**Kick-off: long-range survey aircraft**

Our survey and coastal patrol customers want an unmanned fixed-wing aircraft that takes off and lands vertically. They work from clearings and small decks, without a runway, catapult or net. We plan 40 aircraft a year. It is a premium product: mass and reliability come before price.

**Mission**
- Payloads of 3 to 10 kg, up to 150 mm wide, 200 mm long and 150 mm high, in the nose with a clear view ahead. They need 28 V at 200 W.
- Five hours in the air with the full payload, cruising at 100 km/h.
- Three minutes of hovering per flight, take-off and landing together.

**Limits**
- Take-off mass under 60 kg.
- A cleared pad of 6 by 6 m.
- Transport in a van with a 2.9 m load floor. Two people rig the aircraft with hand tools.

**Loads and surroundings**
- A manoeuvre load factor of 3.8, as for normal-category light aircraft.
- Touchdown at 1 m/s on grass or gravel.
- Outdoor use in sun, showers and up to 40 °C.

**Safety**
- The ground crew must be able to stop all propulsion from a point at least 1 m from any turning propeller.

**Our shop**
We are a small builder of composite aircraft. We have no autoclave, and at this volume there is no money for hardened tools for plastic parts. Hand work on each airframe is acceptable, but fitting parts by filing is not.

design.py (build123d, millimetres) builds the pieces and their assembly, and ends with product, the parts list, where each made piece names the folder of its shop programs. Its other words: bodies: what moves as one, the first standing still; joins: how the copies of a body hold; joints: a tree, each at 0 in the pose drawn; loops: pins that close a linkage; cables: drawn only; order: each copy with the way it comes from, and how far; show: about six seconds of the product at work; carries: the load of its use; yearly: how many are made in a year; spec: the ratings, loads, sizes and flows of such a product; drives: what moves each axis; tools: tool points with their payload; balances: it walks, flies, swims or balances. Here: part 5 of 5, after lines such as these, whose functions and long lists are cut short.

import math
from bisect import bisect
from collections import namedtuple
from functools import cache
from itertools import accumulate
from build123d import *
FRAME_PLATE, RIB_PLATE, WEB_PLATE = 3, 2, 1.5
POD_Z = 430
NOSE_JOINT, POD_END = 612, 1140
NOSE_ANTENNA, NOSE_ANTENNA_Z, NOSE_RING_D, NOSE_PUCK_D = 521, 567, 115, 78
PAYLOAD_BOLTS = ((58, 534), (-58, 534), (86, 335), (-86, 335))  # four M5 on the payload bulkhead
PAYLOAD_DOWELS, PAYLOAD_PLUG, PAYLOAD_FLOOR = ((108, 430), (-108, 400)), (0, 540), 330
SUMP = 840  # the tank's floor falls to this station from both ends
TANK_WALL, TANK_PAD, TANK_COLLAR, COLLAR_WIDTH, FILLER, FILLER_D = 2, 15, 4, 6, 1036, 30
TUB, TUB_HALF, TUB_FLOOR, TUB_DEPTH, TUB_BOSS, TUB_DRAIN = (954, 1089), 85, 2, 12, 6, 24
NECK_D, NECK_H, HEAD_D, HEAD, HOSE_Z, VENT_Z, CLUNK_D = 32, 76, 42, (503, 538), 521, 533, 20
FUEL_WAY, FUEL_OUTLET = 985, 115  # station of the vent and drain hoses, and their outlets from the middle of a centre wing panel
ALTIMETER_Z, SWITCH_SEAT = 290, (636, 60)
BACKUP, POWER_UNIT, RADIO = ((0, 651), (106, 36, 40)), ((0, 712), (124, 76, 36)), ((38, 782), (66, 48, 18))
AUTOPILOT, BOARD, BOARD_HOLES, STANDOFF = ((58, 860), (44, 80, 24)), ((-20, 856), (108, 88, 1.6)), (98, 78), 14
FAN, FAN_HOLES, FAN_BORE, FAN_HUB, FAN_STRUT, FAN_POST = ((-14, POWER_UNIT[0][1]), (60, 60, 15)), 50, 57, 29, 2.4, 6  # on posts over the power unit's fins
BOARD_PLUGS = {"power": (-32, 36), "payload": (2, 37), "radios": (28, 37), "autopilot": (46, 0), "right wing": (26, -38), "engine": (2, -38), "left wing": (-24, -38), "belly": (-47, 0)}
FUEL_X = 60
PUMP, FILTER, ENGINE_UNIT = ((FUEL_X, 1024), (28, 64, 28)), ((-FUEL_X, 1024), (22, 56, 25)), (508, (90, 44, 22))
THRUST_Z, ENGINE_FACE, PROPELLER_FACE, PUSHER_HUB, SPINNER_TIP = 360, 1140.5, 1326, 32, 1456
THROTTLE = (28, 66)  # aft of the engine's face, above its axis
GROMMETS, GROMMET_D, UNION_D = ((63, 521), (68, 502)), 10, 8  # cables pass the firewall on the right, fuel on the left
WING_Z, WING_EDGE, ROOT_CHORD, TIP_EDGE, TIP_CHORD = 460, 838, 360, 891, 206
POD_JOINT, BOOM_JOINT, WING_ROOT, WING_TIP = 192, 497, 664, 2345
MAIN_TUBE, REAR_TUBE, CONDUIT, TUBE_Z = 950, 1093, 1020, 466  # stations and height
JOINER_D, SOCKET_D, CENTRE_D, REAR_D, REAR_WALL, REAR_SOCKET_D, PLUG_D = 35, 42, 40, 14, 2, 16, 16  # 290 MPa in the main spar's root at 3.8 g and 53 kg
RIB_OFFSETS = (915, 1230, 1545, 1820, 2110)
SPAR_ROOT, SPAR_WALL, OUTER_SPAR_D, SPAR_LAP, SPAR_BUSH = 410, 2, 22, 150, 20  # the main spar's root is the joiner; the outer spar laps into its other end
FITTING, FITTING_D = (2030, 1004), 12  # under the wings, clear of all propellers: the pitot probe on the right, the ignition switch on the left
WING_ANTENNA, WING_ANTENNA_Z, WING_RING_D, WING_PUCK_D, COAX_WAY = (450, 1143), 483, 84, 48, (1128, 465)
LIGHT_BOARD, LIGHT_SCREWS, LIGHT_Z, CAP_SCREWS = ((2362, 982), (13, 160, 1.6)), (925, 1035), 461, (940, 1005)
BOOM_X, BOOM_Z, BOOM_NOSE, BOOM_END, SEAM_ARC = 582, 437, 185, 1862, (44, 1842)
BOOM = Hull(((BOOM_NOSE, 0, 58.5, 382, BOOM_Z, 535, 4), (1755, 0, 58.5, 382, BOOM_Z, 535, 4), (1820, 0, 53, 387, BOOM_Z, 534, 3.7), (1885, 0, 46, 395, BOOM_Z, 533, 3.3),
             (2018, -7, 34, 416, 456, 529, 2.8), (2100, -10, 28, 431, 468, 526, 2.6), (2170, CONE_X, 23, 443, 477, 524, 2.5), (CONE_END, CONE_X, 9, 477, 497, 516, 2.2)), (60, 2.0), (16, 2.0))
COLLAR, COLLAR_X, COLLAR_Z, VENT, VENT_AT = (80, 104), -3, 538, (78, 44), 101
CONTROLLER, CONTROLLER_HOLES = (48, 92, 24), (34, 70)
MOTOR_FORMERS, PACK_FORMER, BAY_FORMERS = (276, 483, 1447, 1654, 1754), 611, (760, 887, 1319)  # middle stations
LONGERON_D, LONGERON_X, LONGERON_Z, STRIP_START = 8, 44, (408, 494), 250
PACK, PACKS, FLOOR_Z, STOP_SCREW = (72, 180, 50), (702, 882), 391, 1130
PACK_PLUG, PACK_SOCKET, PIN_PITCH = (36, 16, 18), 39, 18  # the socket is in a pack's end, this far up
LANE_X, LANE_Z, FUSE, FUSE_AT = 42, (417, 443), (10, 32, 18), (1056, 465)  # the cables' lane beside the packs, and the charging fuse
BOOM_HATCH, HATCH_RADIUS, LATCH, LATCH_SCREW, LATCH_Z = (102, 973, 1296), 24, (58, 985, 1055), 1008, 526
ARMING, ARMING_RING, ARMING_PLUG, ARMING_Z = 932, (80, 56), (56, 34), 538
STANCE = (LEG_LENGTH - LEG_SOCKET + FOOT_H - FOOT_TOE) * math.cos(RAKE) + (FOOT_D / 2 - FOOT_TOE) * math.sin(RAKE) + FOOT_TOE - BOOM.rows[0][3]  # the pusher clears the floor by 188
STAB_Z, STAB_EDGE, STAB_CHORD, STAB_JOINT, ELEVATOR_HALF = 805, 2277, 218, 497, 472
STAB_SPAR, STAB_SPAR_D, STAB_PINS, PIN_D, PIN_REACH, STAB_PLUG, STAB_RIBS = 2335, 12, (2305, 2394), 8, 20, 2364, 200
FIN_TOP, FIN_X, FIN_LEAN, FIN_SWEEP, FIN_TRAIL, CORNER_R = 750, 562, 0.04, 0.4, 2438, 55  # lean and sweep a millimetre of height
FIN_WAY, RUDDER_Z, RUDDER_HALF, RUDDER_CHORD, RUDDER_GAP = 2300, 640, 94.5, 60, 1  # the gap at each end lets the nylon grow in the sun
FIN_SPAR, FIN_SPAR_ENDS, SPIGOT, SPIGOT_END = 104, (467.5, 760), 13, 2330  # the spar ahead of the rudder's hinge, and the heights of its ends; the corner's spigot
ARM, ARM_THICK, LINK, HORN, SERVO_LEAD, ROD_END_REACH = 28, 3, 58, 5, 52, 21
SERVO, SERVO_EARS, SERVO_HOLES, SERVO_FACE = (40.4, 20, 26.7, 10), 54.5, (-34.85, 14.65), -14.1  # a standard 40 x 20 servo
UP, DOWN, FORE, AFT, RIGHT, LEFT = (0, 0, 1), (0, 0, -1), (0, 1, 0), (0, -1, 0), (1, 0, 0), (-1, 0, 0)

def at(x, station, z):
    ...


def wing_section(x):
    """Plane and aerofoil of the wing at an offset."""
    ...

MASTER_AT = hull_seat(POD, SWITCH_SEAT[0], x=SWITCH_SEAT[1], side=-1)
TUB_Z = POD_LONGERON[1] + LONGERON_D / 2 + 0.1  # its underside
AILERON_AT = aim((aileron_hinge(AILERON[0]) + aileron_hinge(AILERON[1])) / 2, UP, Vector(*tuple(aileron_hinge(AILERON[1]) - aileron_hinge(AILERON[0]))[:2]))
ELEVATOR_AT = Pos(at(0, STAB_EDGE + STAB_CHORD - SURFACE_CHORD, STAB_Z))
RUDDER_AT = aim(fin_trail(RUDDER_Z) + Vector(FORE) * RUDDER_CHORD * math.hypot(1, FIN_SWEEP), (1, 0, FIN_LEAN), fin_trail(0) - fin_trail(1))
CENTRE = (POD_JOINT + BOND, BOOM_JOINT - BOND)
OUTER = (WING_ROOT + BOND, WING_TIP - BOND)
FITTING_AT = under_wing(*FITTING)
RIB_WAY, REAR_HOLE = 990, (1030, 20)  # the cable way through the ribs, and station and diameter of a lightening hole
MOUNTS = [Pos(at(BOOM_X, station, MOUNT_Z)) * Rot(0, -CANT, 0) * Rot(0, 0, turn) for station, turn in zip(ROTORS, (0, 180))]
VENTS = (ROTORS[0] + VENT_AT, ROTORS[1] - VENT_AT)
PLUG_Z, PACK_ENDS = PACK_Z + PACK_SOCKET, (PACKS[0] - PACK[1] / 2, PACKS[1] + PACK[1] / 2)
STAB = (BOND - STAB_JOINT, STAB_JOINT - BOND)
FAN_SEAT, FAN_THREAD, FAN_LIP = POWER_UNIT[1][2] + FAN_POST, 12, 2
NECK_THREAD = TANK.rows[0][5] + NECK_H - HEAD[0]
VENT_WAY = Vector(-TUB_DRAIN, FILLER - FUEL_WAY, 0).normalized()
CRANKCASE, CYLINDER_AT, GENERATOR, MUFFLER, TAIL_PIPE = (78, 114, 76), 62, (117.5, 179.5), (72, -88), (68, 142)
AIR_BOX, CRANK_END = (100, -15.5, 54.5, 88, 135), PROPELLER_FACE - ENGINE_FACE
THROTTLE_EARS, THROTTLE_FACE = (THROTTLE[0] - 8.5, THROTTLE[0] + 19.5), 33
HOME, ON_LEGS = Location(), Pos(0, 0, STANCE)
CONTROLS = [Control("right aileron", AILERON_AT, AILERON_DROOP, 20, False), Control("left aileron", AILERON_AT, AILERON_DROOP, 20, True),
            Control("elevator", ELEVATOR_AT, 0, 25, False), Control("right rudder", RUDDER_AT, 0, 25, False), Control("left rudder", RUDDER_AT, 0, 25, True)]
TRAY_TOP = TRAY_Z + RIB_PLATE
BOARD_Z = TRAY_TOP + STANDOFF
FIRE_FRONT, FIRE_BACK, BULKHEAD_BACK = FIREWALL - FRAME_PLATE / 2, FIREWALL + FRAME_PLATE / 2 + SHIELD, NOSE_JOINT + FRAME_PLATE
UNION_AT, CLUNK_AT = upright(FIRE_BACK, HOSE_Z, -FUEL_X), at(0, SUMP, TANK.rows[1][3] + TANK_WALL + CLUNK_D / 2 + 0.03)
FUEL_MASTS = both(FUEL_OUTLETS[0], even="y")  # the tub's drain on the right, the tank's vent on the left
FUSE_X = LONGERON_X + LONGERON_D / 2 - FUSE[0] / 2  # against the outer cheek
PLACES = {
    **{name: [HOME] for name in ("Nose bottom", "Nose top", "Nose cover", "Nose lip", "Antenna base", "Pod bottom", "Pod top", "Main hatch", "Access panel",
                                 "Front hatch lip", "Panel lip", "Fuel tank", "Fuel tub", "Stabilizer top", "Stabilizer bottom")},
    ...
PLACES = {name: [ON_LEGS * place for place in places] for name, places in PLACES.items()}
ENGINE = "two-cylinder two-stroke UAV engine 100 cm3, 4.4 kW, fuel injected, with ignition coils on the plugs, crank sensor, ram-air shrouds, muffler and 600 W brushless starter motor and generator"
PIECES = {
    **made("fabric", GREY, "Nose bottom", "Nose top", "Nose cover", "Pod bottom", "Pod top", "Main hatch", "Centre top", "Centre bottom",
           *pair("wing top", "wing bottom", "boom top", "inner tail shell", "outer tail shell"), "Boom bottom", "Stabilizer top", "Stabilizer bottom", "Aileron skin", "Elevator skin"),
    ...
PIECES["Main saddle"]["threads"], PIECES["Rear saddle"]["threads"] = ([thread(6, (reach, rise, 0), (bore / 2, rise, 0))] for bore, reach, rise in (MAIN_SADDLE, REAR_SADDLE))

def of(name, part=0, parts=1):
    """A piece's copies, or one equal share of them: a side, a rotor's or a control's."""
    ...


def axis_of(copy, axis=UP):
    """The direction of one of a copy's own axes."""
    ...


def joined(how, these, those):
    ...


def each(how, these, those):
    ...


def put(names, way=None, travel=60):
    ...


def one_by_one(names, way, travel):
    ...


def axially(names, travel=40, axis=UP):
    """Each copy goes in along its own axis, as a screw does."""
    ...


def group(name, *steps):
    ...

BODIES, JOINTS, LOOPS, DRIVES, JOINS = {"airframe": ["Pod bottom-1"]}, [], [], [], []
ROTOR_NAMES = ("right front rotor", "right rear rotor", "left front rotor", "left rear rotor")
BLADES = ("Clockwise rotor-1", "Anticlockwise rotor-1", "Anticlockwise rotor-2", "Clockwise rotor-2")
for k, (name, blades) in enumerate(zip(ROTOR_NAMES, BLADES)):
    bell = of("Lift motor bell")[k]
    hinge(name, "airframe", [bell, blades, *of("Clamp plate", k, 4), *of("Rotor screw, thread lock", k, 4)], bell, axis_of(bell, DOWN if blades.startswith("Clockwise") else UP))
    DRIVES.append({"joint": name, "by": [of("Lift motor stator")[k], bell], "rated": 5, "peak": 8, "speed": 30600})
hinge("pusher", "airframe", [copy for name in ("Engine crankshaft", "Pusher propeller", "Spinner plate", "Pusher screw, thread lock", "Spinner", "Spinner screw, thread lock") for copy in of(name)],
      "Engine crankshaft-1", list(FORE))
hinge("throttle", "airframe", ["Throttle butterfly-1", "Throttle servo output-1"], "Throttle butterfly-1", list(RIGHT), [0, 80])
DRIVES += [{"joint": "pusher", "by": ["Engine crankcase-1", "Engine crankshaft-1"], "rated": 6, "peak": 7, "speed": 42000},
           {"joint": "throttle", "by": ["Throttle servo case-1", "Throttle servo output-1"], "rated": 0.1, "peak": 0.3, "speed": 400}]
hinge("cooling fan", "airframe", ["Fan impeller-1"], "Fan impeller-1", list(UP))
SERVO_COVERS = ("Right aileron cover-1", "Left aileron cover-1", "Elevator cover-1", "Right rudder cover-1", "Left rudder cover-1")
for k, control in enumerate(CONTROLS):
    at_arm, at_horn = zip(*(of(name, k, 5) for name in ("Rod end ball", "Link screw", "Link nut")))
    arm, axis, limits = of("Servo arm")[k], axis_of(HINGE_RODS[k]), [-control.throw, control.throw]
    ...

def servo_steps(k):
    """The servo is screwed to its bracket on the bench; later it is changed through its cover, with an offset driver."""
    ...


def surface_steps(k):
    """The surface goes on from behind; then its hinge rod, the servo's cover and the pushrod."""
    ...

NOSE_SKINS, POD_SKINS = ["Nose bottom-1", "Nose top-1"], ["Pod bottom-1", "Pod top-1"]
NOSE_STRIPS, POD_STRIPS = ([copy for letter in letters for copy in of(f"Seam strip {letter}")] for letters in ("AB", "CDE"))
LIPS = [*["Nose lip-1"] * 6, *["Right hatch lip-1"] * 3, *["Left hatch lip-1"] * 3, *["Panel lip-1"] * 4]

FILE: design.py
JOINS += (joined("glue", NOSE_SKINS, ["Nose frame-1", "Nose ring-1"]) + joined("glue", ["Nose bottom-1"], ["Nose cradle-1", "Nose top-1"])
          + joined("glue", ["Payload floor-1"], ["Nose cradle-1", "Nose frame-1", "Nose ring-1"]) + joined("glue", ["Nose top-1"], ["Nose lip-1", "Antenna base-1"])
          + joined("glue", POD_SKINS, ["Front bulkhead-1", "Tank frame-1", "Main frame-1", "Firewall-1"]) + joined("glue", ["Pod bottom-1"], ["Pod top-1", "Master switch-1"])
          + joined("glue", NOSE_SKINS, NOSE_STRIPS) + joined("glue", POD_SKINS, POD_STRIPS) + joined("press", of("Tub insert"), ["Fuel tub-1"])
          + joined("glue", ["Pod top-1"], ["Front hatch lip-1", "Right hatch lip-1", "Left hatch lip-1", "Right pod fairing-1", "Left pod fairing-1"])
          + joined("glue", ["Main hatch-1"], ["Panel lip-1"]) + each("press", of("Cover insert"), LIPS)
          + joined("glue", of("Pod longeron"), ["Front bulkhead-1", "Main frame-1", "Firewall-1", "Fuel tub-1"]) + joined("glue", of("Tray rail"), ["Front bulkhead-1", "Tank frame-1", "Main frame-1"])
          + joined("glue", ["Front bulkhead-1"], [*of("Flanged insert")[:4], *of("Nose dowel"), "Payload socket-1", "Tank pad-1"]) + joined("glue", ["Firewall-1"], ["Heat shield-1", "Tank pad-2", *of("Isolator insert"), *of("Grommet")])
          + each("glue", ["Front tank collar-1", "Rear tank collar-1", "Payload plug-1", "Autopilot pad-1", "Autopilot pad-1"], ["Tank frame-1", "Main frame-1", "Nose ring-1", "Avionics tray-1", "Autopilot-1"])
          + joined("glue", ["Centre spar tube-1"], [*of("Main saddle"), *of("Centre rib")]) + joined("glue", ["Rear spar tube-1"], [*of("Rear saddle"), *of("Centre rib")])
          + [["Filler neck-1", "Fuel tank-1", "weld"], ["Fuel clunk-1", "Fuel tank-1", "rests"], ["Throttle servo output-1", "Throttle butterfly-1", "press"]])

ORDER = (
    group("firewall", put(["Firewall-1"]), put(["Heat shield-1"], AFT, 20), put([*of("Isolator insert"), "Tank pad-2"], FORE, 20), put(of("Grommet") + of("Fuel union"), AFT, 30), axially(of("Union nut"), 25),
          put(["Engine control unit-1"], FORE, 30), axially(of("Frame screw", 0, 3), 20), put(of("Rear saddle"), FORE, 30), axially(of("Saddle washer", 1, 2) + of("Saddle bolt, thread lock", 1, 2), 25))
    + group("bulkhead", put(["Front bulkhead-1"]), put([*of("Flanged insert")[:4], *of("Nose dowel"), "Payload socket-1", "Tank pad-1", "Laser altimeter-1"], AFT, 30), axially(of("Frame screw", 1, 3), 20))
    + group("tank frame", put(["Tank frame-1"]), put(["Front tank collar-1"], AFT, 20))
    + group("main frame", put(["Main frame-1"]), put(["Rear tank collar-1"], AFT, 20), put(of("Main saddle"), AFT, 30), axially(of("Saddle washer", 0, 2) + of("Saddle bolt, thread lock", 0, 2), 25))
    + group("tray", put(["Avionics tray-1"]), put(["Power unit-1", *of("Radio"), *of("Standoff"), "Autopilot pad-1", "Backup battery-1"], UP, 30), put(["Autopilot-1", "Battery cage-1", "Distribution board-1"], UP, 50),
            put(of("Unit screw") + of("Cage screw"), DOWN, 20), put(of("Board screw"), UP, 20), put(["Fan frame-1", "Fan impeller-1"], UP, 20), put(of("Fan screw"), UP, 35))
    + group("tub", put(["Fuel tub-1"]), put([*of("Tub insert"), "Neck grommet-1"], UP, 20))
    + group("pod bottom", put(["Pod bottom-1"]), put(POD_STRIPS, UP, 30))
    + group("pod top", put(["Pod top-1"]), put(["Front hatch lip-1", "Right hatch lip-1", "Left hatch lip-1"], DOWN, 150), axially(of("Cover insert")[6:12], 15))
    + put(["Fuel tank-1"]) + put(["@tank frame"], FORE, 190) + put(["@main frame"], AFT, 230) + put(["Filler neck-1"], UP, 30)
    + [{"put": ["Fuel clunk-1"], "path": [[0, SUMP - FILLER, 60], [0, 0, 180]]}]
    + put(of("Tray rail"), FORE, 330) + put(of("Pod longeron"), FORE, 530) + put(["@tub"], UP, 40) + put(["@bulkhead"], FORE, 50) + put(["@firewall"], AFT, 60)
    + put(["@tray"], UP, 120) + put(of("Tray screw"), UP, 20)
    + put(["@pod bottom"], DOWN, 190) + axially(["Master switch-1"], 30) + put(["@pod top"], UP, 150)
    + put(["Tank head-1", "Fuel pump-1", "Fuel filter-1"], UP, 80) + put(of("Tub screw"), UP, 70)
    + put(["Centre spar tube-1"], RIGHT, 820) + put(["Rear spar tube-1"], RIGHT, 1050))

# Centre wing, booms with their fins, and outer wings; their tubes, sleeves and pins are bonded in a jig, which the order leaves out
for k, (side, out, inward) in enumerate((("Right", RIGHT, LEFT), ("Left", LEFT, RIGHT))):
    own = lambda name: of(name, k, 2) if name in PLACES else [f"{side} {name}-1"]
    all_of = lambda *names: [copy for name in names for copy in own(name)]
    formers, bays, inserts, wing_skins, boom_skins = own("Motor former"), own("Bay former"), own("Insert M5"), all_of("wing top", "wing bottom"), all_of("boom top", "Boom bottom")
    plugs, sockets = ([f"Connector {half}-{k + 1 + n}" for n in (0, 2)] for half in ("plug", "socket"))
    bay_ribs, floor_insert, fitting = all_of("Rib A", "Rib B", "Rib C", "Rib D"), of("Flanged insert")[4 + k], ("Pitot probe-1", "Ignition switch-1")[k]
    tail_shells, fin_ribs = all_of("inner tail shell", "outer tail shell"), all_of("Lower fin rib", "Upper fin rib")
    up_fin, off_fin = axis_of(*own("Fin spar")), [axis_of(SERVO_COVERS[3 + k], way) for way in (DOWN, UP)]
    JOINS += (
        joined("glue", all_of("Centre top", "Centre bottom"), all_of("Centre rib", "Panel rail")) + joined("glue", own("Centre bottom"), all_of("Centre top", "Fuel mast"))
        + each("glue", [*own("pod fairing"), plugs[0]], own("Centre rib"))
        + joined("glue", wing_skins, [*all_of("Rear web", "Root rib", "Joiner rib", "lock block", "tip rib"), *bay_ribs]) + each("glue", wing_skins[:1], wing_skins[1:])
        + joined("glue", own("fitting pad"), [wing_skins[1], fitting, *own("Rear web")])
        + joined("glue", own("Main spar"), all_of("Root rib", "Joiner rib", "Rib A", "Spar bush")) + joined("glue", own("Outer spar"), [*own("Spar bush"), *bay_ribs[1:]])
        + joined("glue", own("Root rib"), [*own("lock block"), plugs[1]]) + joined("glue", own("Rear socket"), all_of("lock block", "Joiner rib"))
        + joined("glue", own("Rear web"), [*bay_ribs, *own("Hinge rib"), of("Hinge lug")[k], of("Servo bracket")[k]]) + joined("glue", own("Aileron rod"), own("Hinge rib"))
        + each("glue", own("Link antenna"), own("tip rib")) + each("press", inserts, [*all_of("lock block", "Boom hatch lip"), *(point for point in own("Hard point") for _ in range(2))])
        + joined("glue", [*boom_skins, *own("Boom longeron")], formers + own("Pack former") + bays) + joined("glue", boom_skins, all_of("Tail tape", "Boom strip"))
        + each("glue", boom_skins[:1], boom_skins[1:]) + joined("glue", own("Tail tube"), [*formers[3:], *all_of("Cone former", "Tail gusset")])
        + joined("glue", own("Boom cheek"), [*bays[1:], *all_of("Main sleeve", "Rear sleeve")]) + joined("glue", own("Battery floor"), [*own("Pack former"), *bays, floor_insert])
        + each("glue", own("Boom longeron"), [cheek for cheek in own("Boom cheek") for _ in LONGERON_Z]) + each("glue", own("Charging fuse"), own("Boom cheek")[:1])
        + each("glue", own("Pack plug"), own("Pack former"))
        + each("glue", own("Hard point") * 2, [formers[1], bays[2], *own("Pack former"), formers[2]])
        + joined("glue", own("boom top"), all_of("Boom hatch lip", "Arming bezel", "Motor collar", "Vent grille", "inner fairing", "outer fairing"))
        + joined("glue", all_of("inner fairing", "outer fairing"), all_of("Main sleeve", "Rear sleeve")) + each("glue", sockets, all_of("inner fairing", "outer fairing"))
        + each("glue", own("Arming socket"), own("Arming bezel")) + joined("glue", own("Boom bottom"), own("Hard point"))
        + each("glue", own("Leg tube"), own("Leg fairing")) + each("press", own("Foot"), own("Leg tube"))
        + joined("glue", tail_shells, [*all_of("Tail tape", "Cone former", "Rudder post", "tail corner"), *fin_ribs]) + each("glue", tail_shells[:1], tail_shells[1:])
        + joined("glue", own("Fin spar"), all_of("Tail gusset", "Lower fin rib", "tail corner")) + joined("glue", own("Rudder post"), [*fin_ribs, of("Servo bracket")[3 + k]])
        + joined("glue", own("Rudder rod"), fin_ribs))
    ORDER += (put(own("pod fairing"), out, 820) + put(own("Centre rib")[:1], out, 730) + put(own("Panel rail"), UP, 60) + put(own("Centre rib")[1:], out, 430) + put(plugs[:1], inward, 30)
              + put(own("Centre bottom"), DOWN, 50) + axially(own("Fuel mast"), 20) + put(own("Centre top"), UP, 50)
              + group(f"{side} antenna panel", put(own("antenna panel")), put(own("Wing antenna"), UP, 20), axially(own("Antenna screw"), 20))
              + put([f"@{side} antenna panel"], UP, 40) + axially(all_of("Panel strip", "Strip screw", "Panel screw"), 20))
    for n in (2 * k, 2 * k + 1):
        JOINS += joined("press", of("Clinch nut", n, 4), of("Motor mount", n, 4))
        up = axis_of(of("Motor mount")[n])
        ORDER += (group(f"{ROTOR_NAMES[n]} drive", put(of("Motor mount", n, 4)), axially(of("Clinch nut", n, 4), 10), put([*of("Lift motor stator", n, 4), *of("Lift motor bell", n, 4)], up, 20),
                        put(of("Motor controller", n, 4), up, 20), axially(of("Motor screw, thread lock", n, 4) + of("Controller screw, thread lock", n, 4), 15))
                  + group(f"leg {n + 1}", put(of("Leg tube", n, 4)), put(of("Leg fairing", n, 4), axis_of(of("Leg tube")[n]), 370), axially(of("Foot", n, 4), 40, DOWN)))
    ORDER += (
        group(f"{side} boom top", put(own("boom top")), put(own("Boom hatch lip"), DOWN, 110), put(inserts[1:2], UP, 20), put(all_of("Motor collar", "Vent grille", "Arming bezel"), UP, 40),
              put(all_of("Arming socket", "Arming plug"), UP, 50))
        + group(f"{side} fin", put(own("Fin spar")), put(fin_ribs[:1], up_fin, 200), put(own("Rudder post"), up_fin, 30), put(fin_ribs[1:], up_fin, 20), servo_steps(3 + k),
                *(put([gusset], way, 20) for gusset, way in zip(own("Tail gusset"), off_fin)))
        + group(f"{side} outer spar", put(own("Outer spar")), one_by_one(own("Spar bush")[::-1], inward, SPAR_LAP + 10))
        + group(f"{side} boom", put(bays[1:2]), put(own("Boom longeron"), FORE, 960), put(bays[:1], FORE, 520), put(own("Boom cheek")[:1], out, 30), put(own("Boom cheek")[1:], inward, 30),
                put(bays[2:], AFT, 520), put(own("Battery floor"), AFT, 730), axially([floor_insert], 15), put(own("Charging fuse"), inward, 20),
                put(own("Pack former"), FORE, 370), put(own("Pack plug"), AFT, 40), one_by_one(formers[1::-1], FORE, 370), one_by_one(formers[2:], AFT, 390),
                *(put([f"@{ROTOR_NAMES[n]} drive"], UP, 90) for n in (2 * k, 2 * k + 1)), axially(all_of("Mount washer", "Mount screw, thread lock"), 15),
                put(own("Tail tube"), AFT, 110), put(own("Cone former"), AFT, 280), put(own("Boom strip")[:1], out, 20), put(own("Boom strip")[1:], inward, 20),
                put([f"@{side} fin"], UP, 60), *(put([shell], way, 80) for shell, way in zip(tail_shells, off_fin)), [{"put": own("Tail tape"), "in_place": "wound"}],
                put(own("Hard point"), DOWN, 70), put(inserts[2:], DOWN, 20), put(own("Boom bottom"), DOWN, 80), put([f"@{side} boom top"], UP, 190),
                put(all_of("Main sleeve", "Rear sleeve"), out, 190), put(own("inner fairing"), inward, 60), put(own("outer fairing"), out, 60), axially(sockets, 30),
                surface_steps(3 + k), put(own("tail corner"), up_fin, 40), put(["Connector socket-5"], RIGHT, 30) if k else [],
                *(put([f"@leg {n + 1}"], axis_of(of("Leg tube")[n], DOWN), 70) for n in (2 * k, 2 * k + 1)), axially(own("Leg screw"), 25))
        + group(f"{side} wing", put(own("Main spar")), put(own("Root rib"), inward, 270), one_by_one(all_of("Joiner rib", "Rib A"), out, 330),
                put([f"@{side} outer spar"], out, SPAR_LAP + 10), one_by_one(bay_ribs[1:], out, 580),
                put(own("lock block"), out, 20), put(inserts[:1], UP, 20), put(own("Rear socket"), out, 230), put(plugs[1:], out, 30), put(own("Rear web"), AFT, 30),
                put([*own("Hinge rib"), of("Hinge lug")[k]], AFT, 20), servo_steps(k), put(own("fitting pad"), DOWN, 20), put(own("wing bottom"), DOWN, 60), axially([fitting], 25),
                put(own("wing top"), UP, 60), put(own("tip rib"), out, 30), surface_steps(k),
                put([("Green light board-1", "Red light board-1")[k], *own("Link antenna")], UP, 20), put(own("Light screw"), UP, 20),
                put(own("tip cap"), out, 60), axially(own("Cap screw"), 15)))

# Stabilizer
STAB_SKINS, END_RIBS = ["Stabilizer top-1", "Stabilizer bottom-1"], of("Stabilizer end rib")
JOINS += (joined("glue", [*STAB_SKINS, "Stabilizer spar-1"], END_RIBS + of("Stabilizer rib")) + joined("glue", ["Stabilizer web-1"], [*STAB_SKINS, "Hinge lug-3", "Servo bracket-3", *of("Stabilizer rib")])
          + each("glue", STAB_SKINS[:1], STAB_SKINS[1:]) + joined("glue", ["Elevator rod-1"], END_RIBS[::2])
          + [join for k in range(2) for join in joined("glue", of("Stabilizer pin", k, 2), of("Stabilizer end rib", k, 2))]
          + each("glue", ["Connector plug-5", "Connector socket-5"], [END_RIBS[3], "Left tail corner-1"]))
ORDER += group("plug rib", put(END_RIBS[3:]), put(["Connector plug-5"], RIGHT, 30))
ORDER += group("stabilizer", put(["Stabilizer spar-1"]),
               one_by_one(["Stabilizer rib-1", *END_RIBS[:2]], RIGHT, 320), one_by_one(["Stabilizer rib-2", END_RIBS[2], "@plug rib"], LEFT, 320), axially(of("Stabilizer pin"), 50),
               put(["Stabilizer web-1"], UP, 40), put(["Hinge lug-3"], AFT, 20), servo_steps(2), put(STAB_SKINS[1:], DOWN, 60), put(STAB_SKINS[:1], UP, 40), surface_steps(2))

# Engine and nose, then rigging in the field
ENGINE_PARTS = [f"{name}-1" for name, piece in PIECES.items() if piece.get("bought") == ENGINE]
ORDER += (
    group("engine", put(ENGINE_PARTS), put(["Throttle servo case-1", "Throttle servo output-1"], RIGHT, 30), axially(of("Throttle screw, thread lock"), 12), put(["Engine plate-1"], FORE, 40), axially(of("Engine screw, thread lock"), 20))
    + put(of("Isolator"), AFT, 40) + put(["@engine"], AFT, 100) + axially(of("Engine nut"), 20)
    + group("main hatch", put(["Main hatch-1"]), put(["Panel lip-1"], DOWN, 80), axially(of("Cover insert")[12:], 15), put(["Access panel-1"], UP, 60), axially(of("Cover screw")[12:], 15))
    + put(["@main hatch"], UP, 90) + axially(of("Cover screw")[6:12], 15)
    + group("nose top", put(["Nose top-1"]), put(["Nose lip-1"], DOWN, 90), axially(of("Cover insert")[:6], 15), put(["Antenna base-1"], UP, 20), put(["Nose antenna-1"], UP, 20), axially(of("Frame screw", 2, 3), 20))
    + group("nose", put(["Nose bottom-1"]), put(NOSE_STRIPS, UP, 30), put(["Nose cradle-1", "Nose frame-1", "Nose ring-1"], UP, 170), put(["Payload floor-1"], AFT, 430), put(["Payload plug-1"], FORE, 30), put(["@nose top"], UP, 150))
    + put(["@nose"], FORE, 30) + [{"put": [bolt], "path": [[0, 30, 0], [-x, 0, POD_Z - z], [0, 250, 0], [0, 0, 200]]} for bolt, (x, z) in zip(of("Nose bolt"), PAYLOAD_BOLTS)]
    + put(["Nose cover-1"], UP, 90) + axially(of("Cover screw")[:6], 15)
    + put(["@Right boom"], RIGHT, 430) + put(["@stabilizer"], LEFT, 40) + put(["@Left boom"], LEFT, 430) + axially(of("Tail lock screw"), 25)
    + put(["@Right wing"], RIGHT, 450) + put(["@Left wing"], LEFT, 450) + axially(of("Wing lock screw"), 40))

for k in range(2):
    lift_out = REAR_TUBE + REAR_SOCKET_D / 2 + 2  # a pack is lowered behind the rear sleeve, with its front at this station, and slid forward
    ORDER += [{"put": [pack], "path": [[0, station - PACK[1] / 2 - lift_out, 0], [0, 0, 83], [0, 15, 0], [0, 0, 80]]} for pack, station in zip(of("Lift battery", k, 2), PACKS)]
    ORDER += [{"put": of("Battery stop", k, 2), "path": [[0, PACK_ENDS[1] - 10 - lift_out, 0], [0, 0, 160]]}, *put(of("Stop screw", k, 2), UP, 160),
              {"put": of("Boom hatch", k, 2), "turn": {"at": list(at(0, BOOM_HATCH[2], BOOM.rows[0][5] + STANCE)), "axis": list(RIGHT), "angle": 3}, "path": [[0, 9, 0.3], [0, 0, 50]]},
              *put(of("Thumb screw", k, 2), UP, 30)]
for k, blades in enumerate(BLADES):
    ORDER += axially([blades, *of("Clamp plate", k, 4), *of("Rotor screw, thread lock", k, 4)], 40)
ORDER += (one_by_one(["Pusher propeller-1", "Spinner plate-1"], AFT, 30) + put(of("Pusher screw, thread lock"), AFT, 60) + put(["Spinner-1"], AFT, 40) + put(of("Spinner screw, thread lock"), AFT, 90))


def cable(d, finish, *corners, place=HOME):
    """A cable or hose through corners of offset, station and height, each rounded to three and a half diameters."""
    points = [(ON_LEGS * place * Pos(p if isinstance(p, Vector) else at(*p))).position for p in corners]
    ways = [(b - a).normalized() for a, b in zip(points, points[1:])]
    through = [(points[0], ways[0])]
    for corner, come, go in zip(points[1:], ways, ways[1:]):
        half = math.radians(come.get_angle(go)) / 2
        leg = max(3.5 * d * math.tan(half), 2 * d)
        crown = [(corner + (go - come).normalized() * leg * math.tan(half / 2), (come + go).normalized())] if half > 0.3 else []
        through += [(corner - come * leg, come), *crown, (corner + go * leg, go)]
    return [{"d": d, "finish": finish, "through": [["airframe", [round(v, 2) for v in point], [round(v, 4) for v in way]] for point, way in (*through, (points[-1], ways[-1]))]}]


def other_side(cables):
    return [{**one, "through": [[body, [-p[0], *p[1:]], [-w[0], *w[1:]]] for body, p, w in one["through"]]} for one in cables]


def each_side(cables):
    return cables + other_side(cables)


def from_board(plug, height, aside=0):
    """The first two corners of a cable that rises from a plug of the distribution board."""
    x, station = BOARD[0][0] + BOARD_PLUGS[plug][0] + aside, BOARD[0][1] - BOARD_PLUGS[plug][1]
    return (x, station, BOARD_Z + BOARD[1][2]), (x, station, height)


def into_servo(hinge_at, *corners):
    """The last corners of a servo's lead, given in the hinge's frame."""
    return [(hinge_at * Pos(*corner)).position for corner in (*corners, (SERVO_FACE - SERVO[2], SERVO_LEAD, 0))]


def into_switch(place):
    return [(place * Pos(0, 0, -depth)).position for depth in (32, 15)]


def in_boom(*corners):
    return [(BOOM_X + x, station, z) for x, station, z in corners]


def in_lane(side, z):
    """Along the boom's side, clear of the shaft through which the packs are lifted out."""
    return (side * LANE_X, REAR_TUBE - 28, z), (side * LANE_X, BAY_FORMERS[2] + 28, z)


def from_socket(aft, up, reach):
    """The first two corners of a lead from the boom's inner socket."""
    return (BOOM_JOINT + 16, CONDUIT + aft, TUBE_Z + up), (BOOM_X + reach, CONDUIT + aft, TUBE_Z + up)


HARNESS, PLUS, MINUS, COAX, HOSE = "black rubber", "red rubber", "black rubber", "#b08858 plastic", "#d8c020 plastic"
BUS_Z, MAIN_Z, FRONT_DRIVE, REAR_DRIVE = 501, 507, VENTS[0] + CONTROLLER[1] / 2, VENTS[1] - CONTROLLER[1] / 2
PLUG_BACK, PLUG_TOP, ARMING_ENDS = PACK_ENDS[0] - PACK_PLUG[2], PLUG_Z + PACK_PLUG[1] / 2, (ARMING - PACK_PLUG[1] / 2, ARMING + PACK_PLUG[1] / 2)
ECU_FRONT, BOX_SIDE, BOX_Z, INJECTOR_Z = FIRE_FRONT - ENGINE_UNIT[1][2], AIR_BOX[0] / 2, THRUST_Z + AIR_BOX[3], THRUST_Z + AIR_BOX[4] + 2
POWER_BACK, ECU_SIDE = POWER_UNIT[0][1] + POWER_UNIT[1][1] / 2, ENGINE_UNIT[1][0] / 2
FAN_SIDE, FAN_LEAD_Z = FAN[0][0] - FAN[1][0] / 2, TRAY_TOP + FAN_SEAT + FAN_STRUT
CENTRE_PLUG, OUTER_PLUG, PILOT_TOP = CENTRE[1] - 14, OUTER[0] + 14, TRAY_TOP + 5 + AUTOPILOT[1][2]
RIB_WAYS = [(x, RIB_WAY, WING_Z + wing_section(x)[1][2]) for x in RIB_OFFSETS[1:]]


def along_wing(aft, up, ribs):
    """From the outer wing's plug through so many ribs."""
    return [(x, station + aft, z + up) for x, station, z in ((OUTER_PLUG, CONDUIT, TUBE_Z), (720, CONDUIT, TUBE_Z), (890, RIB_WAY + 4, TUBE_Z), *RIB_WAYS[:ribs])]


def to_tip(aft):
    return [*along_wing(aft, 3, 2), (1830, RIB_WAY + aft, 468), (1870, RIB_WAY + aft, 477), (1960, RIB_WAY + aft, 477), (2090, RIB_WAY + aft, 466), (2320, RIB_WAY + aft, 469)]


def to_fitting():
    """From the outer wing's plug to the back of the pitot probe or the ignition switch."""
    return [*to_tip(5)[:-2], (*FITTING, 475.5), (FITTING_AT * Pos(0, 0, -15)).position]


def overboard(side):
    """From under the fuel tub, behind the spar and down through the centre wing."""
    mast = FUEL_MASTS[side < 0]
    return (side * TUB_DRAIN, FUEL_WAY, TUBE_Z), (side * 400, FUEL_WAY, TUBE_Z), (mast * Pos(0, 0, -24)).position, (mast * Pos(0, 0, -7)).position


def hose_tail(unit, way):
    """The front (-1) or rear end of pump or filter."""
    (x, station), (_, length, _) = unit
    return x, station + way * (length / 2 + 6), HOSE_Z


def head_tail(way, z):
    return at(0, FILLER, z) + Vector(way) * (HEAD_D / 2 + 8)


def to_fin(aside):
    """From the boom's inner socket, under the rear motor, round the tail tube, up between the gussets and past the fin's spar."""
    return [*from_socket(2, aside - 1, 1 - LANE_X),
            *in_boom(*in_lane(-1, 423 + aside), (aside - 26, 1400, 430), (aside - 16, 1435, 428), (aside - 16, 1775, 428), (aside - 26, 1815, 440), (aside - 24, 1855, 482),
                     (aside - 12, 1920, 488), (aside - 10, 2060, 488), (aside - 10, 2110, 490), (aside - 10, 2110, 545)),
            *((RUDDER_AT * Pos(x, FIN_SPAR + y, z * aside / 2)).position for x, y, z in ((85, 26, 3), (50, 16, 12), (20, -14, 12)))]


def to_wing(side, plug):
    return (cable(6, HARNESS, *from_board(plug, 501), (side * 46, 935, 493), (side * 52, 975, 492), (side * 62, CONDUIT, TUBE_Z), (side * CENTRE_PLUG, CONDUIT, TUBE_Z))
            + cable(2, COAX, (side * 60, 782, TRAY_TOP + RADIO[1][2]), (side * 60, 782, 495), (side * 60, 975, 495), (side * 75, CONDUIT - 5, TUBE_Z), (side * CENTRE_PLUG, CONDUIT - 5, TUBE_Z))
            + cable(3, HARNESS, *from_board("radios", 498, 3 * side), (side * 35, 782, 498), (side * 35, 782, TRAY_TOP + RADIO[1][2]))
            + cable(2, COAX, (66 + 4 * side, 890, PILOT_TOP), (66 + 4 * side, 890, 508), (side * 38, 925, 508), (side * 38, 945, 493), (side * 42, 975, 492), (side * 44, 995, 480), (side * 70, CONDUIT + 6, TUBE_Z), (side * 150, CONDUIT + 6, TUBE_Z),
                    (side * 172, 1080, 476), (side * 172, 1102, 475), (side * 172, *COAX_WAY), (side * 400, *COAX_WAY), (side * WING_ANTENNA[0], WING_ANTENNA[1], COAX_WAY[1]), (side * WING_ANTENNA[0], WING_ANTENNA[1], WING_ANTENNA_Z)))


def to_coil(side):
    return cable(3, PLUS, (side * 40, 1150, BOX_Z), (side * 40, 1150, BOX_Z - 22), (side * 118, 1156, BOX_Z - 30), (side * 118, 1156, THRUST_Z), (side * 118, ENGINE_FACE + CYLINDER_AT - 8, THRUST_Z))


# Supply rails
#   44.4 V, 226 A at most in each boom: two 12S 5.5 Ah packs in parallel on one plug -> 4 AWG lead -> arming plug, which cuts all supply to that boom's rotors
#   50 V, 2 A for each boom: power unit -> distribution board -> wing harness -> 5 A charging fuse -> the packs' side of the arming plug
#   28 V, 17 A: starter-generator -> power unit (turned on by the master switch; the backup battery takes peaks and failures) -> distribution board
#   12 V, 5 A, three times: a step-down converter for the autopilot alone, one for engine unit and pump, and one for the small loads and the autopilot's second input
# Consumers
#   lift motors and their Hall encoders: 120 A controllers, by 8 AWG bus wires and phase leads
#   aileron, elevator and rudder servos (28 V, 2 A at peak, own encoders): a 3 A fuse and a core each, by the wing harness and the leads in boom, wing and fin
#   tip lights, pitot probe and altimeter (12 V): a 1 A fuse for each wing and for the belly
#   ignition coils, injector, crank sensor, throttle servo, fuel pump and flow sensor: engine control unit (12 V), by the engine harness; no high voltage crosses the firewall
#   cooling fan (12 V, 0.13 A): the power unit's auxiliary outlet, by its own twin lead
#   radios and payload plug (28 V, 200 W): their own fuses and serial lines; antennas: coaxial leads
# Three CAN buses, each one line with 120 ohm at both ends; a branch that is drawn as one cable carries the pair out and back
#   right and left: autopilot -> front and rear controller -> tail servos -> aileron servo -> on the right, the pitot probe
#   pod: engine control unit -> autopilot and power unit (starter command, generator state), on stubs under 0.2 m -> altimeter
# Stop: the ignition switch under the left wing, 1 m from the nearest rotor, shuts off the engine's converter with one pole and inhibits all four controllers with the other
CABLES = (
    # pod
    cable(5, PLUS, (14, ENGINE_FACE + GENERATOR[0], THRUST_Z + 43), (14, 1238, THRUST_Z + 43), (72, 1205, 452), (GROMMETS[1][0], 1160, GROMMETS[1][1]), (GROMMETS[1][0], 1098, GROMMETS[1][1]),
          (70, 1090, 521), (82, 1066, 523), (80, 930, 520), (52, 800, 514), (50, 775, 490), (50, POWER_BACK, 490))
    + cable(4, PLUS, (20, BACKUP[0][1], TRAY_TOP + BACKUP[1][2]), (20, BACKUP[0][1], 520), (22, 700, 520), (22, 700, TRAY_TOP + POWER_UNIT[1][2]))
    + cable(2, HARNESS, (FAN_SIDE, FAN[0][1], FAN_LEAD_Z), (FAN_SIDE - 14, FAN[0][1], FAN_LEAD_Z), (FAN_SIDE - 14, FAN[0][1], TRAY_TOP + POWER_UNIT[1][2]))
    + cable(6, PLUS, *from_board("power", 510), (-52, 775, 490), (-52, POWER_BACK, 490))
    + cable(5, HARNESS, *from_board("payload", PAYLOAD_PLUG[1]), (0, 670, PAYLOAD_PLUG[1]), (0, NOSE_JOINT + 16, PAYLOAD_PLUG[1]))
    + cable(2, COAX, (50, 830, PILOT_TOP), (50, 830, 545), (4, 670, 544), (4, NOSE_JOINT + 16, 544))
    + cable(3, COAX, (0, NOSE_JOINT - 14, PAYLOAD_PLUG[1]), (0, NOSE_ANTENNA, PAYLOAD_PLUG[1]), (0, NOSE_ANTENNA, NOSE_ANTENNA_Z))
    + cable(4, HARNESS, *from_board("autopilot", 518), (58, 856, 518), (58, 856, PILOT_TOP))
    + cable(3, HARNESS, (60, 700, TRAY_TOP + POWER_UNIT[1][2]), (60, 700, 516), (69, 625, 516), (64, 625, 330), *into_switch(MASTER_AT))
    + cable(3, HARNESS, *from_board("belly", 513), (-62, 625, 513), (-44, 625, 320), (-44, 629, ALTIMETER_Z), (-15, 629, ALTIMETER_Z))
    + cable(4, HARNESS, *from_board("engine", 526), (-32, 960, 526), (-32, ECU_FRONT, 526))
    + to_wing(1, "right wing") + to_wing(-1, "left wing")
    # engine and fuel
    + cable(5, HARNESS, (ECU_SIDE, ECU_FRONT + 3, GROMMETS[0][1]), (GROMMETS[0][0], ECU_FRONT + 3, GROMMETS[0][1]), (GROMMETS[0][0], 1148, GROMMETS[0][1]), (72, 1166, BOX_Z + 22), (BOX_SIDE, 1166, BOX_Z + 22))
    + to_coil(1) + to_coil(-1)
    + cable(2, HARNESS, (BOX_SIDE, 1174, BOX_Z + 8), (64, 1174, BOX_Z + 8), (64, 1174, THRUST_Z + THROTTLE[1]), (THROTTLE_FACE + 18, 1174, THRUST_Z + THROTTLE[1]))
    + cable(2, HARNESS, (-26, 1190, BOX_Z), (-26, 1190, BOX_Z - 18), (-26, 1228, BOX_Z - 18), (-26, 1228, THRUST_Z + CRANKCASE[2] / 2))
    + cable(3, HARNESS, (32, ECU_FRONT, 527), (32, PUMP[0][1], 527), (FUEL_X - 11.5, PUMP[0][1], 527))
    + cable(2, HARNESS, (-39, ECU_FRONT, 527), (-39, FILTER[0][1], 527), (8 - FUEL_X, FILTER[0][1], 527))
    + cable(5, HOSE, (0, FILLER, HEAD[0] + NECK_THREAD), (0, FILLER, 350), (0, 930, 306), CLUNK_AT + Vector(AFT) * CLUNK_D / 2)
    + cable(5, HOSE, head_tail(AFT, HOSE_Z), (0, TUB[1] - 5, HOSE_Z), (FUEL_X, TUB[1] - 5, HOSE_Z), hose_tail(PUMP, 1))
    + cable(5, HOSE, hose_tail(PUMP, -1), (FUEL_X, TUB[0] + 12, HOSE_Z), (-FUEL_X, TUB[0] + 12, HOSE_Z), hose_tail(FILTER, -1))
    + cable(5, HOSE, hose_tail(FILTER, 1), (-FUEL_X, FIRE_BACK - 24, HOSE_Z))
    + cable(5, HOSE, (-FUEL_X, FIRE_BACK + 12, HOSE_Z), (-FUEL_X, 1152, HOSE_Z), (-FUEL_X, 1205, INJECTOR_Z), (-12.5, 1205, INJECTOR_Z))
    # The vent leaves 100 above the fuel; it and the tub's drain end under the wing, 360 to the side of the muffler
    + cable(4.5, HOSE, head_tail(VENT_WAY, VENT_Z), (-TUB_DRAIN, FUEL_WAY, VENT_Z), *overboard(-1))
    + cable(4.5, HOSE, (TUB_DRAIN, FUEL_WAY, TUB_Z + TUB_FLOOR - 12), *overboard(1))
    # each boom
    + each_side(
        cable(9, PLUS, *in_boom((9, PLUG_BACK + 6, PLUG_TOP), (9, PLUG_BACK + 6, MAIN_Z), (-9, 860, MAIN_Z), (-9, ARMING_ENDS[0], MAIN_Z)))
        + cable(6, PLUS, *in_boom((10, ARMING_ENDS[0], MAIN_Z), (10, 895, MAIN_Z), (26, 840, BUS_Z), (26, 640, BUS_Z), (10, 520, BUS_Z), (10, FRONT_DRIVE, BUS_Z)))
        + cable(6, PLUS, *in_boom((10, ARMING_ENDS[1], MAIN_Z), (10, 962, MAIN_Z), (LANE_X, 1005, 452), (LANE_X, 1040, 438), *in_lane(1, 438)[1:], (10, 1400, BUS_Z), (10, REAR_DRIVE, BUS_Z)))
        + cable(6, MINUS, *in_boom((-9, PLUG_BACK, PLUG_Z), (-9, 572, PLUG_Z), (-9, 572, BUS_Z), (-12, FRONT_DRIVE, BUS_Z)))
        + cable(6, MINUS, *in_boom((-8, PLUG_BACK + 6, PLUG_TOP), (-8, PLUG_BACK + 6, MAIN_Z), (-26, 700, BUS_Z), (-26, 1035, BUS_Z), *in_lane(-1, 438), (-12, 1400, BUS_Z), (-12, REAR_DRIVE, BUS_Z)))
        + [lead for mount in MOUNTS for x, d in ((-7, 4), (-2, 4), (3, 4), (8, 2))
           for lead in cable(d, HARNESS, Vector(x, CONTROLLER[1] / 2 - VENT_AT, 4.5), Vector(x, -math.sqrt(28 ** 2 - x * x), 4.5), place=mount)]
        + cable(4, HARNESS, from_socket(0, 0, 0)[0], (WING_ROOT - 16, CONDUIT, TUBE_Z))
        + cable(3, HARNESS, *from_socket(-3, 4, -22), *in_boom((-18, 975, 492), (-18, 800, 492), (-1, 740, 496), (-1, FRONT_DRIVE, 497)))
        + cable(3, HARNESS, *from_socket(2, 4, 1 - LANE_X), *in_boom(*in_lane(-1, 430), (-1, 1410, 497), (-1, REAR_DRIVE, 497)))
        + cable(3, PLUS, *from_socket(5, 3, -30), *in_boom((FUSE_X, 1028, 474), (FUSE_X, FUSE_AT[0] - FUSE[1] / 2, 474)))
        + cable(3, PLUS, *in_boom((FUSE_X - FUSE[0] / 2, FUSE_AT[0], 478), (-9, FUSE_AT[0], 478), (-9, 975, MAIN_Z), (-9, ARMING_ENDS[1], MAIN_Z)))
        + cable(3, MINUS, *from_socket(-3, -4, -32), *in_boom((-32, 980, 490), (-30, 900, 490), (-17, 640, 494), (-14, PLUG_BACK + 6, 494), (-14, PLUG_BACK + 6, PLUG_TOP)))
        + cable(3, HARNESS, *to_fin(2), *into_servo(RUDDER_AT, (-5, 88, 2), (-66, 88, 2), (-66, SERVO_LEAD, 0))))
    # each outer wing, and the stabilizer
    + each_side(
        cable(3, HARNESS, *along_wing(0, -3, 3), *into_servo(AILERON_AT, (-70, SERVO_LEAD, 0)))
        + cable(2, HARNESS, *to_fitting())
        + [core for aft, colour in ((-3.5, PLUS), (0, MINUS))
           for core in cable(1.2, colour, *to_tip(aft), (LIGHT_BOARD[0][0], RIB_WAY + aft, 468), (LIGHT_BOARD[0][0], RIB_WAY + aft, LIGHT_Z + LIGHT_BOARD[1][2]))]
        + cable(2, COAX, *to_tip(2), (WING_TIP + 27.5, RIB_WAY + 2, 469.5), (WING_TIP + 27.5, 1018, 469.5), (WING_TIP + 27.5, 1018, LIGHT_Z + 1)))
    + other_side(cable(3, HARNESS, *to_fin(-2), *((RUDDER_AT * Pos(x, 88, -5)).position for x in (-5, -60)), (FIN_X, FIN_WAY, 728), (FIN_X, FIN_WAY, 762), (545, 2345, 792), (532, STAB_PLUG, STAB_Z), (STAB_JOINT + 16, STAB_PLUG, STAB_Z)))
    + cable(3, HARNESS, (STAB[0] + 14, STAB_PLUG, STAB_Z), (-150, STAB_PLUG, STAB_Z), *into_servo(ELEVATOR_AT, (-70, SERVO_LEAD, 0))))

product = {
    "name": "VTOL fixed-wing UAV", "yearly": 40, "pieces": PIECES, "bodies": BODIES, "joins": JOINS, "joints": JOINTS, "loops": LOOPS, "drives": DRIVES, "cables": CABLES, "order": ORDER,
    "balances": True,
    # The nose flies with 2.5 to 10 kg of payload or ballast, which puts the centre of mass at stations 981 to 878; the payload is not drawn
    "tools": [{"on": "Payload floor-1", "at": list(at(0, 400, PAYLOAD_FLOOR + FRAME_PLATE + STANCE)), "payload_kg": 10}],
    "carries": [{"on": ["Payload floor-1"], "newtons": 100}],
    "show": [
        {"move": {"right aileron servo": 20, "left aileron servo": 20, "elevator servo": 25, "right rudder servo": 25, "left rudder servo": 25}, "seconds": 0.7},
        {"move": {"right aileron servo": -20, "left aileron servo": -20, "elevator servo": -25, "right rudder servo": -25, "left rudder servo": -25}, "seconds": 1},
        {"move": {**{f"{control.name} servo": 0 for control in CONTROLS}, "pusher": 360, "throttle": 20}, "seconds": 0.7},
        {"move": {**{name: 1440 for name in ROTOR_NAMES}, "pusher": 1080}, "seconds": 1.6, "steady": True},
        {"move": {**{name: 2160 for name in ROTOR_NAMES}, "pusher": 2160, "throttle": 80, "elevator servo": -10}, "seconds": 1.2, "steady": True},
        {"move": {"pusher": 3600, "throttle": 50, "elevator servo": 0, "right aileron servo": 10, "left aileron servo": 10}, "seconds": 1.2, "steady": True}],
    "spec": {"size": [4826, None, None], "grams": 35000, "volts": 44.4, "use": "outdoor",
             "hot": {"Engine muffler-1": 350, "Engine crankcase-1": 100, "Starter-generator-1": 90}},
}
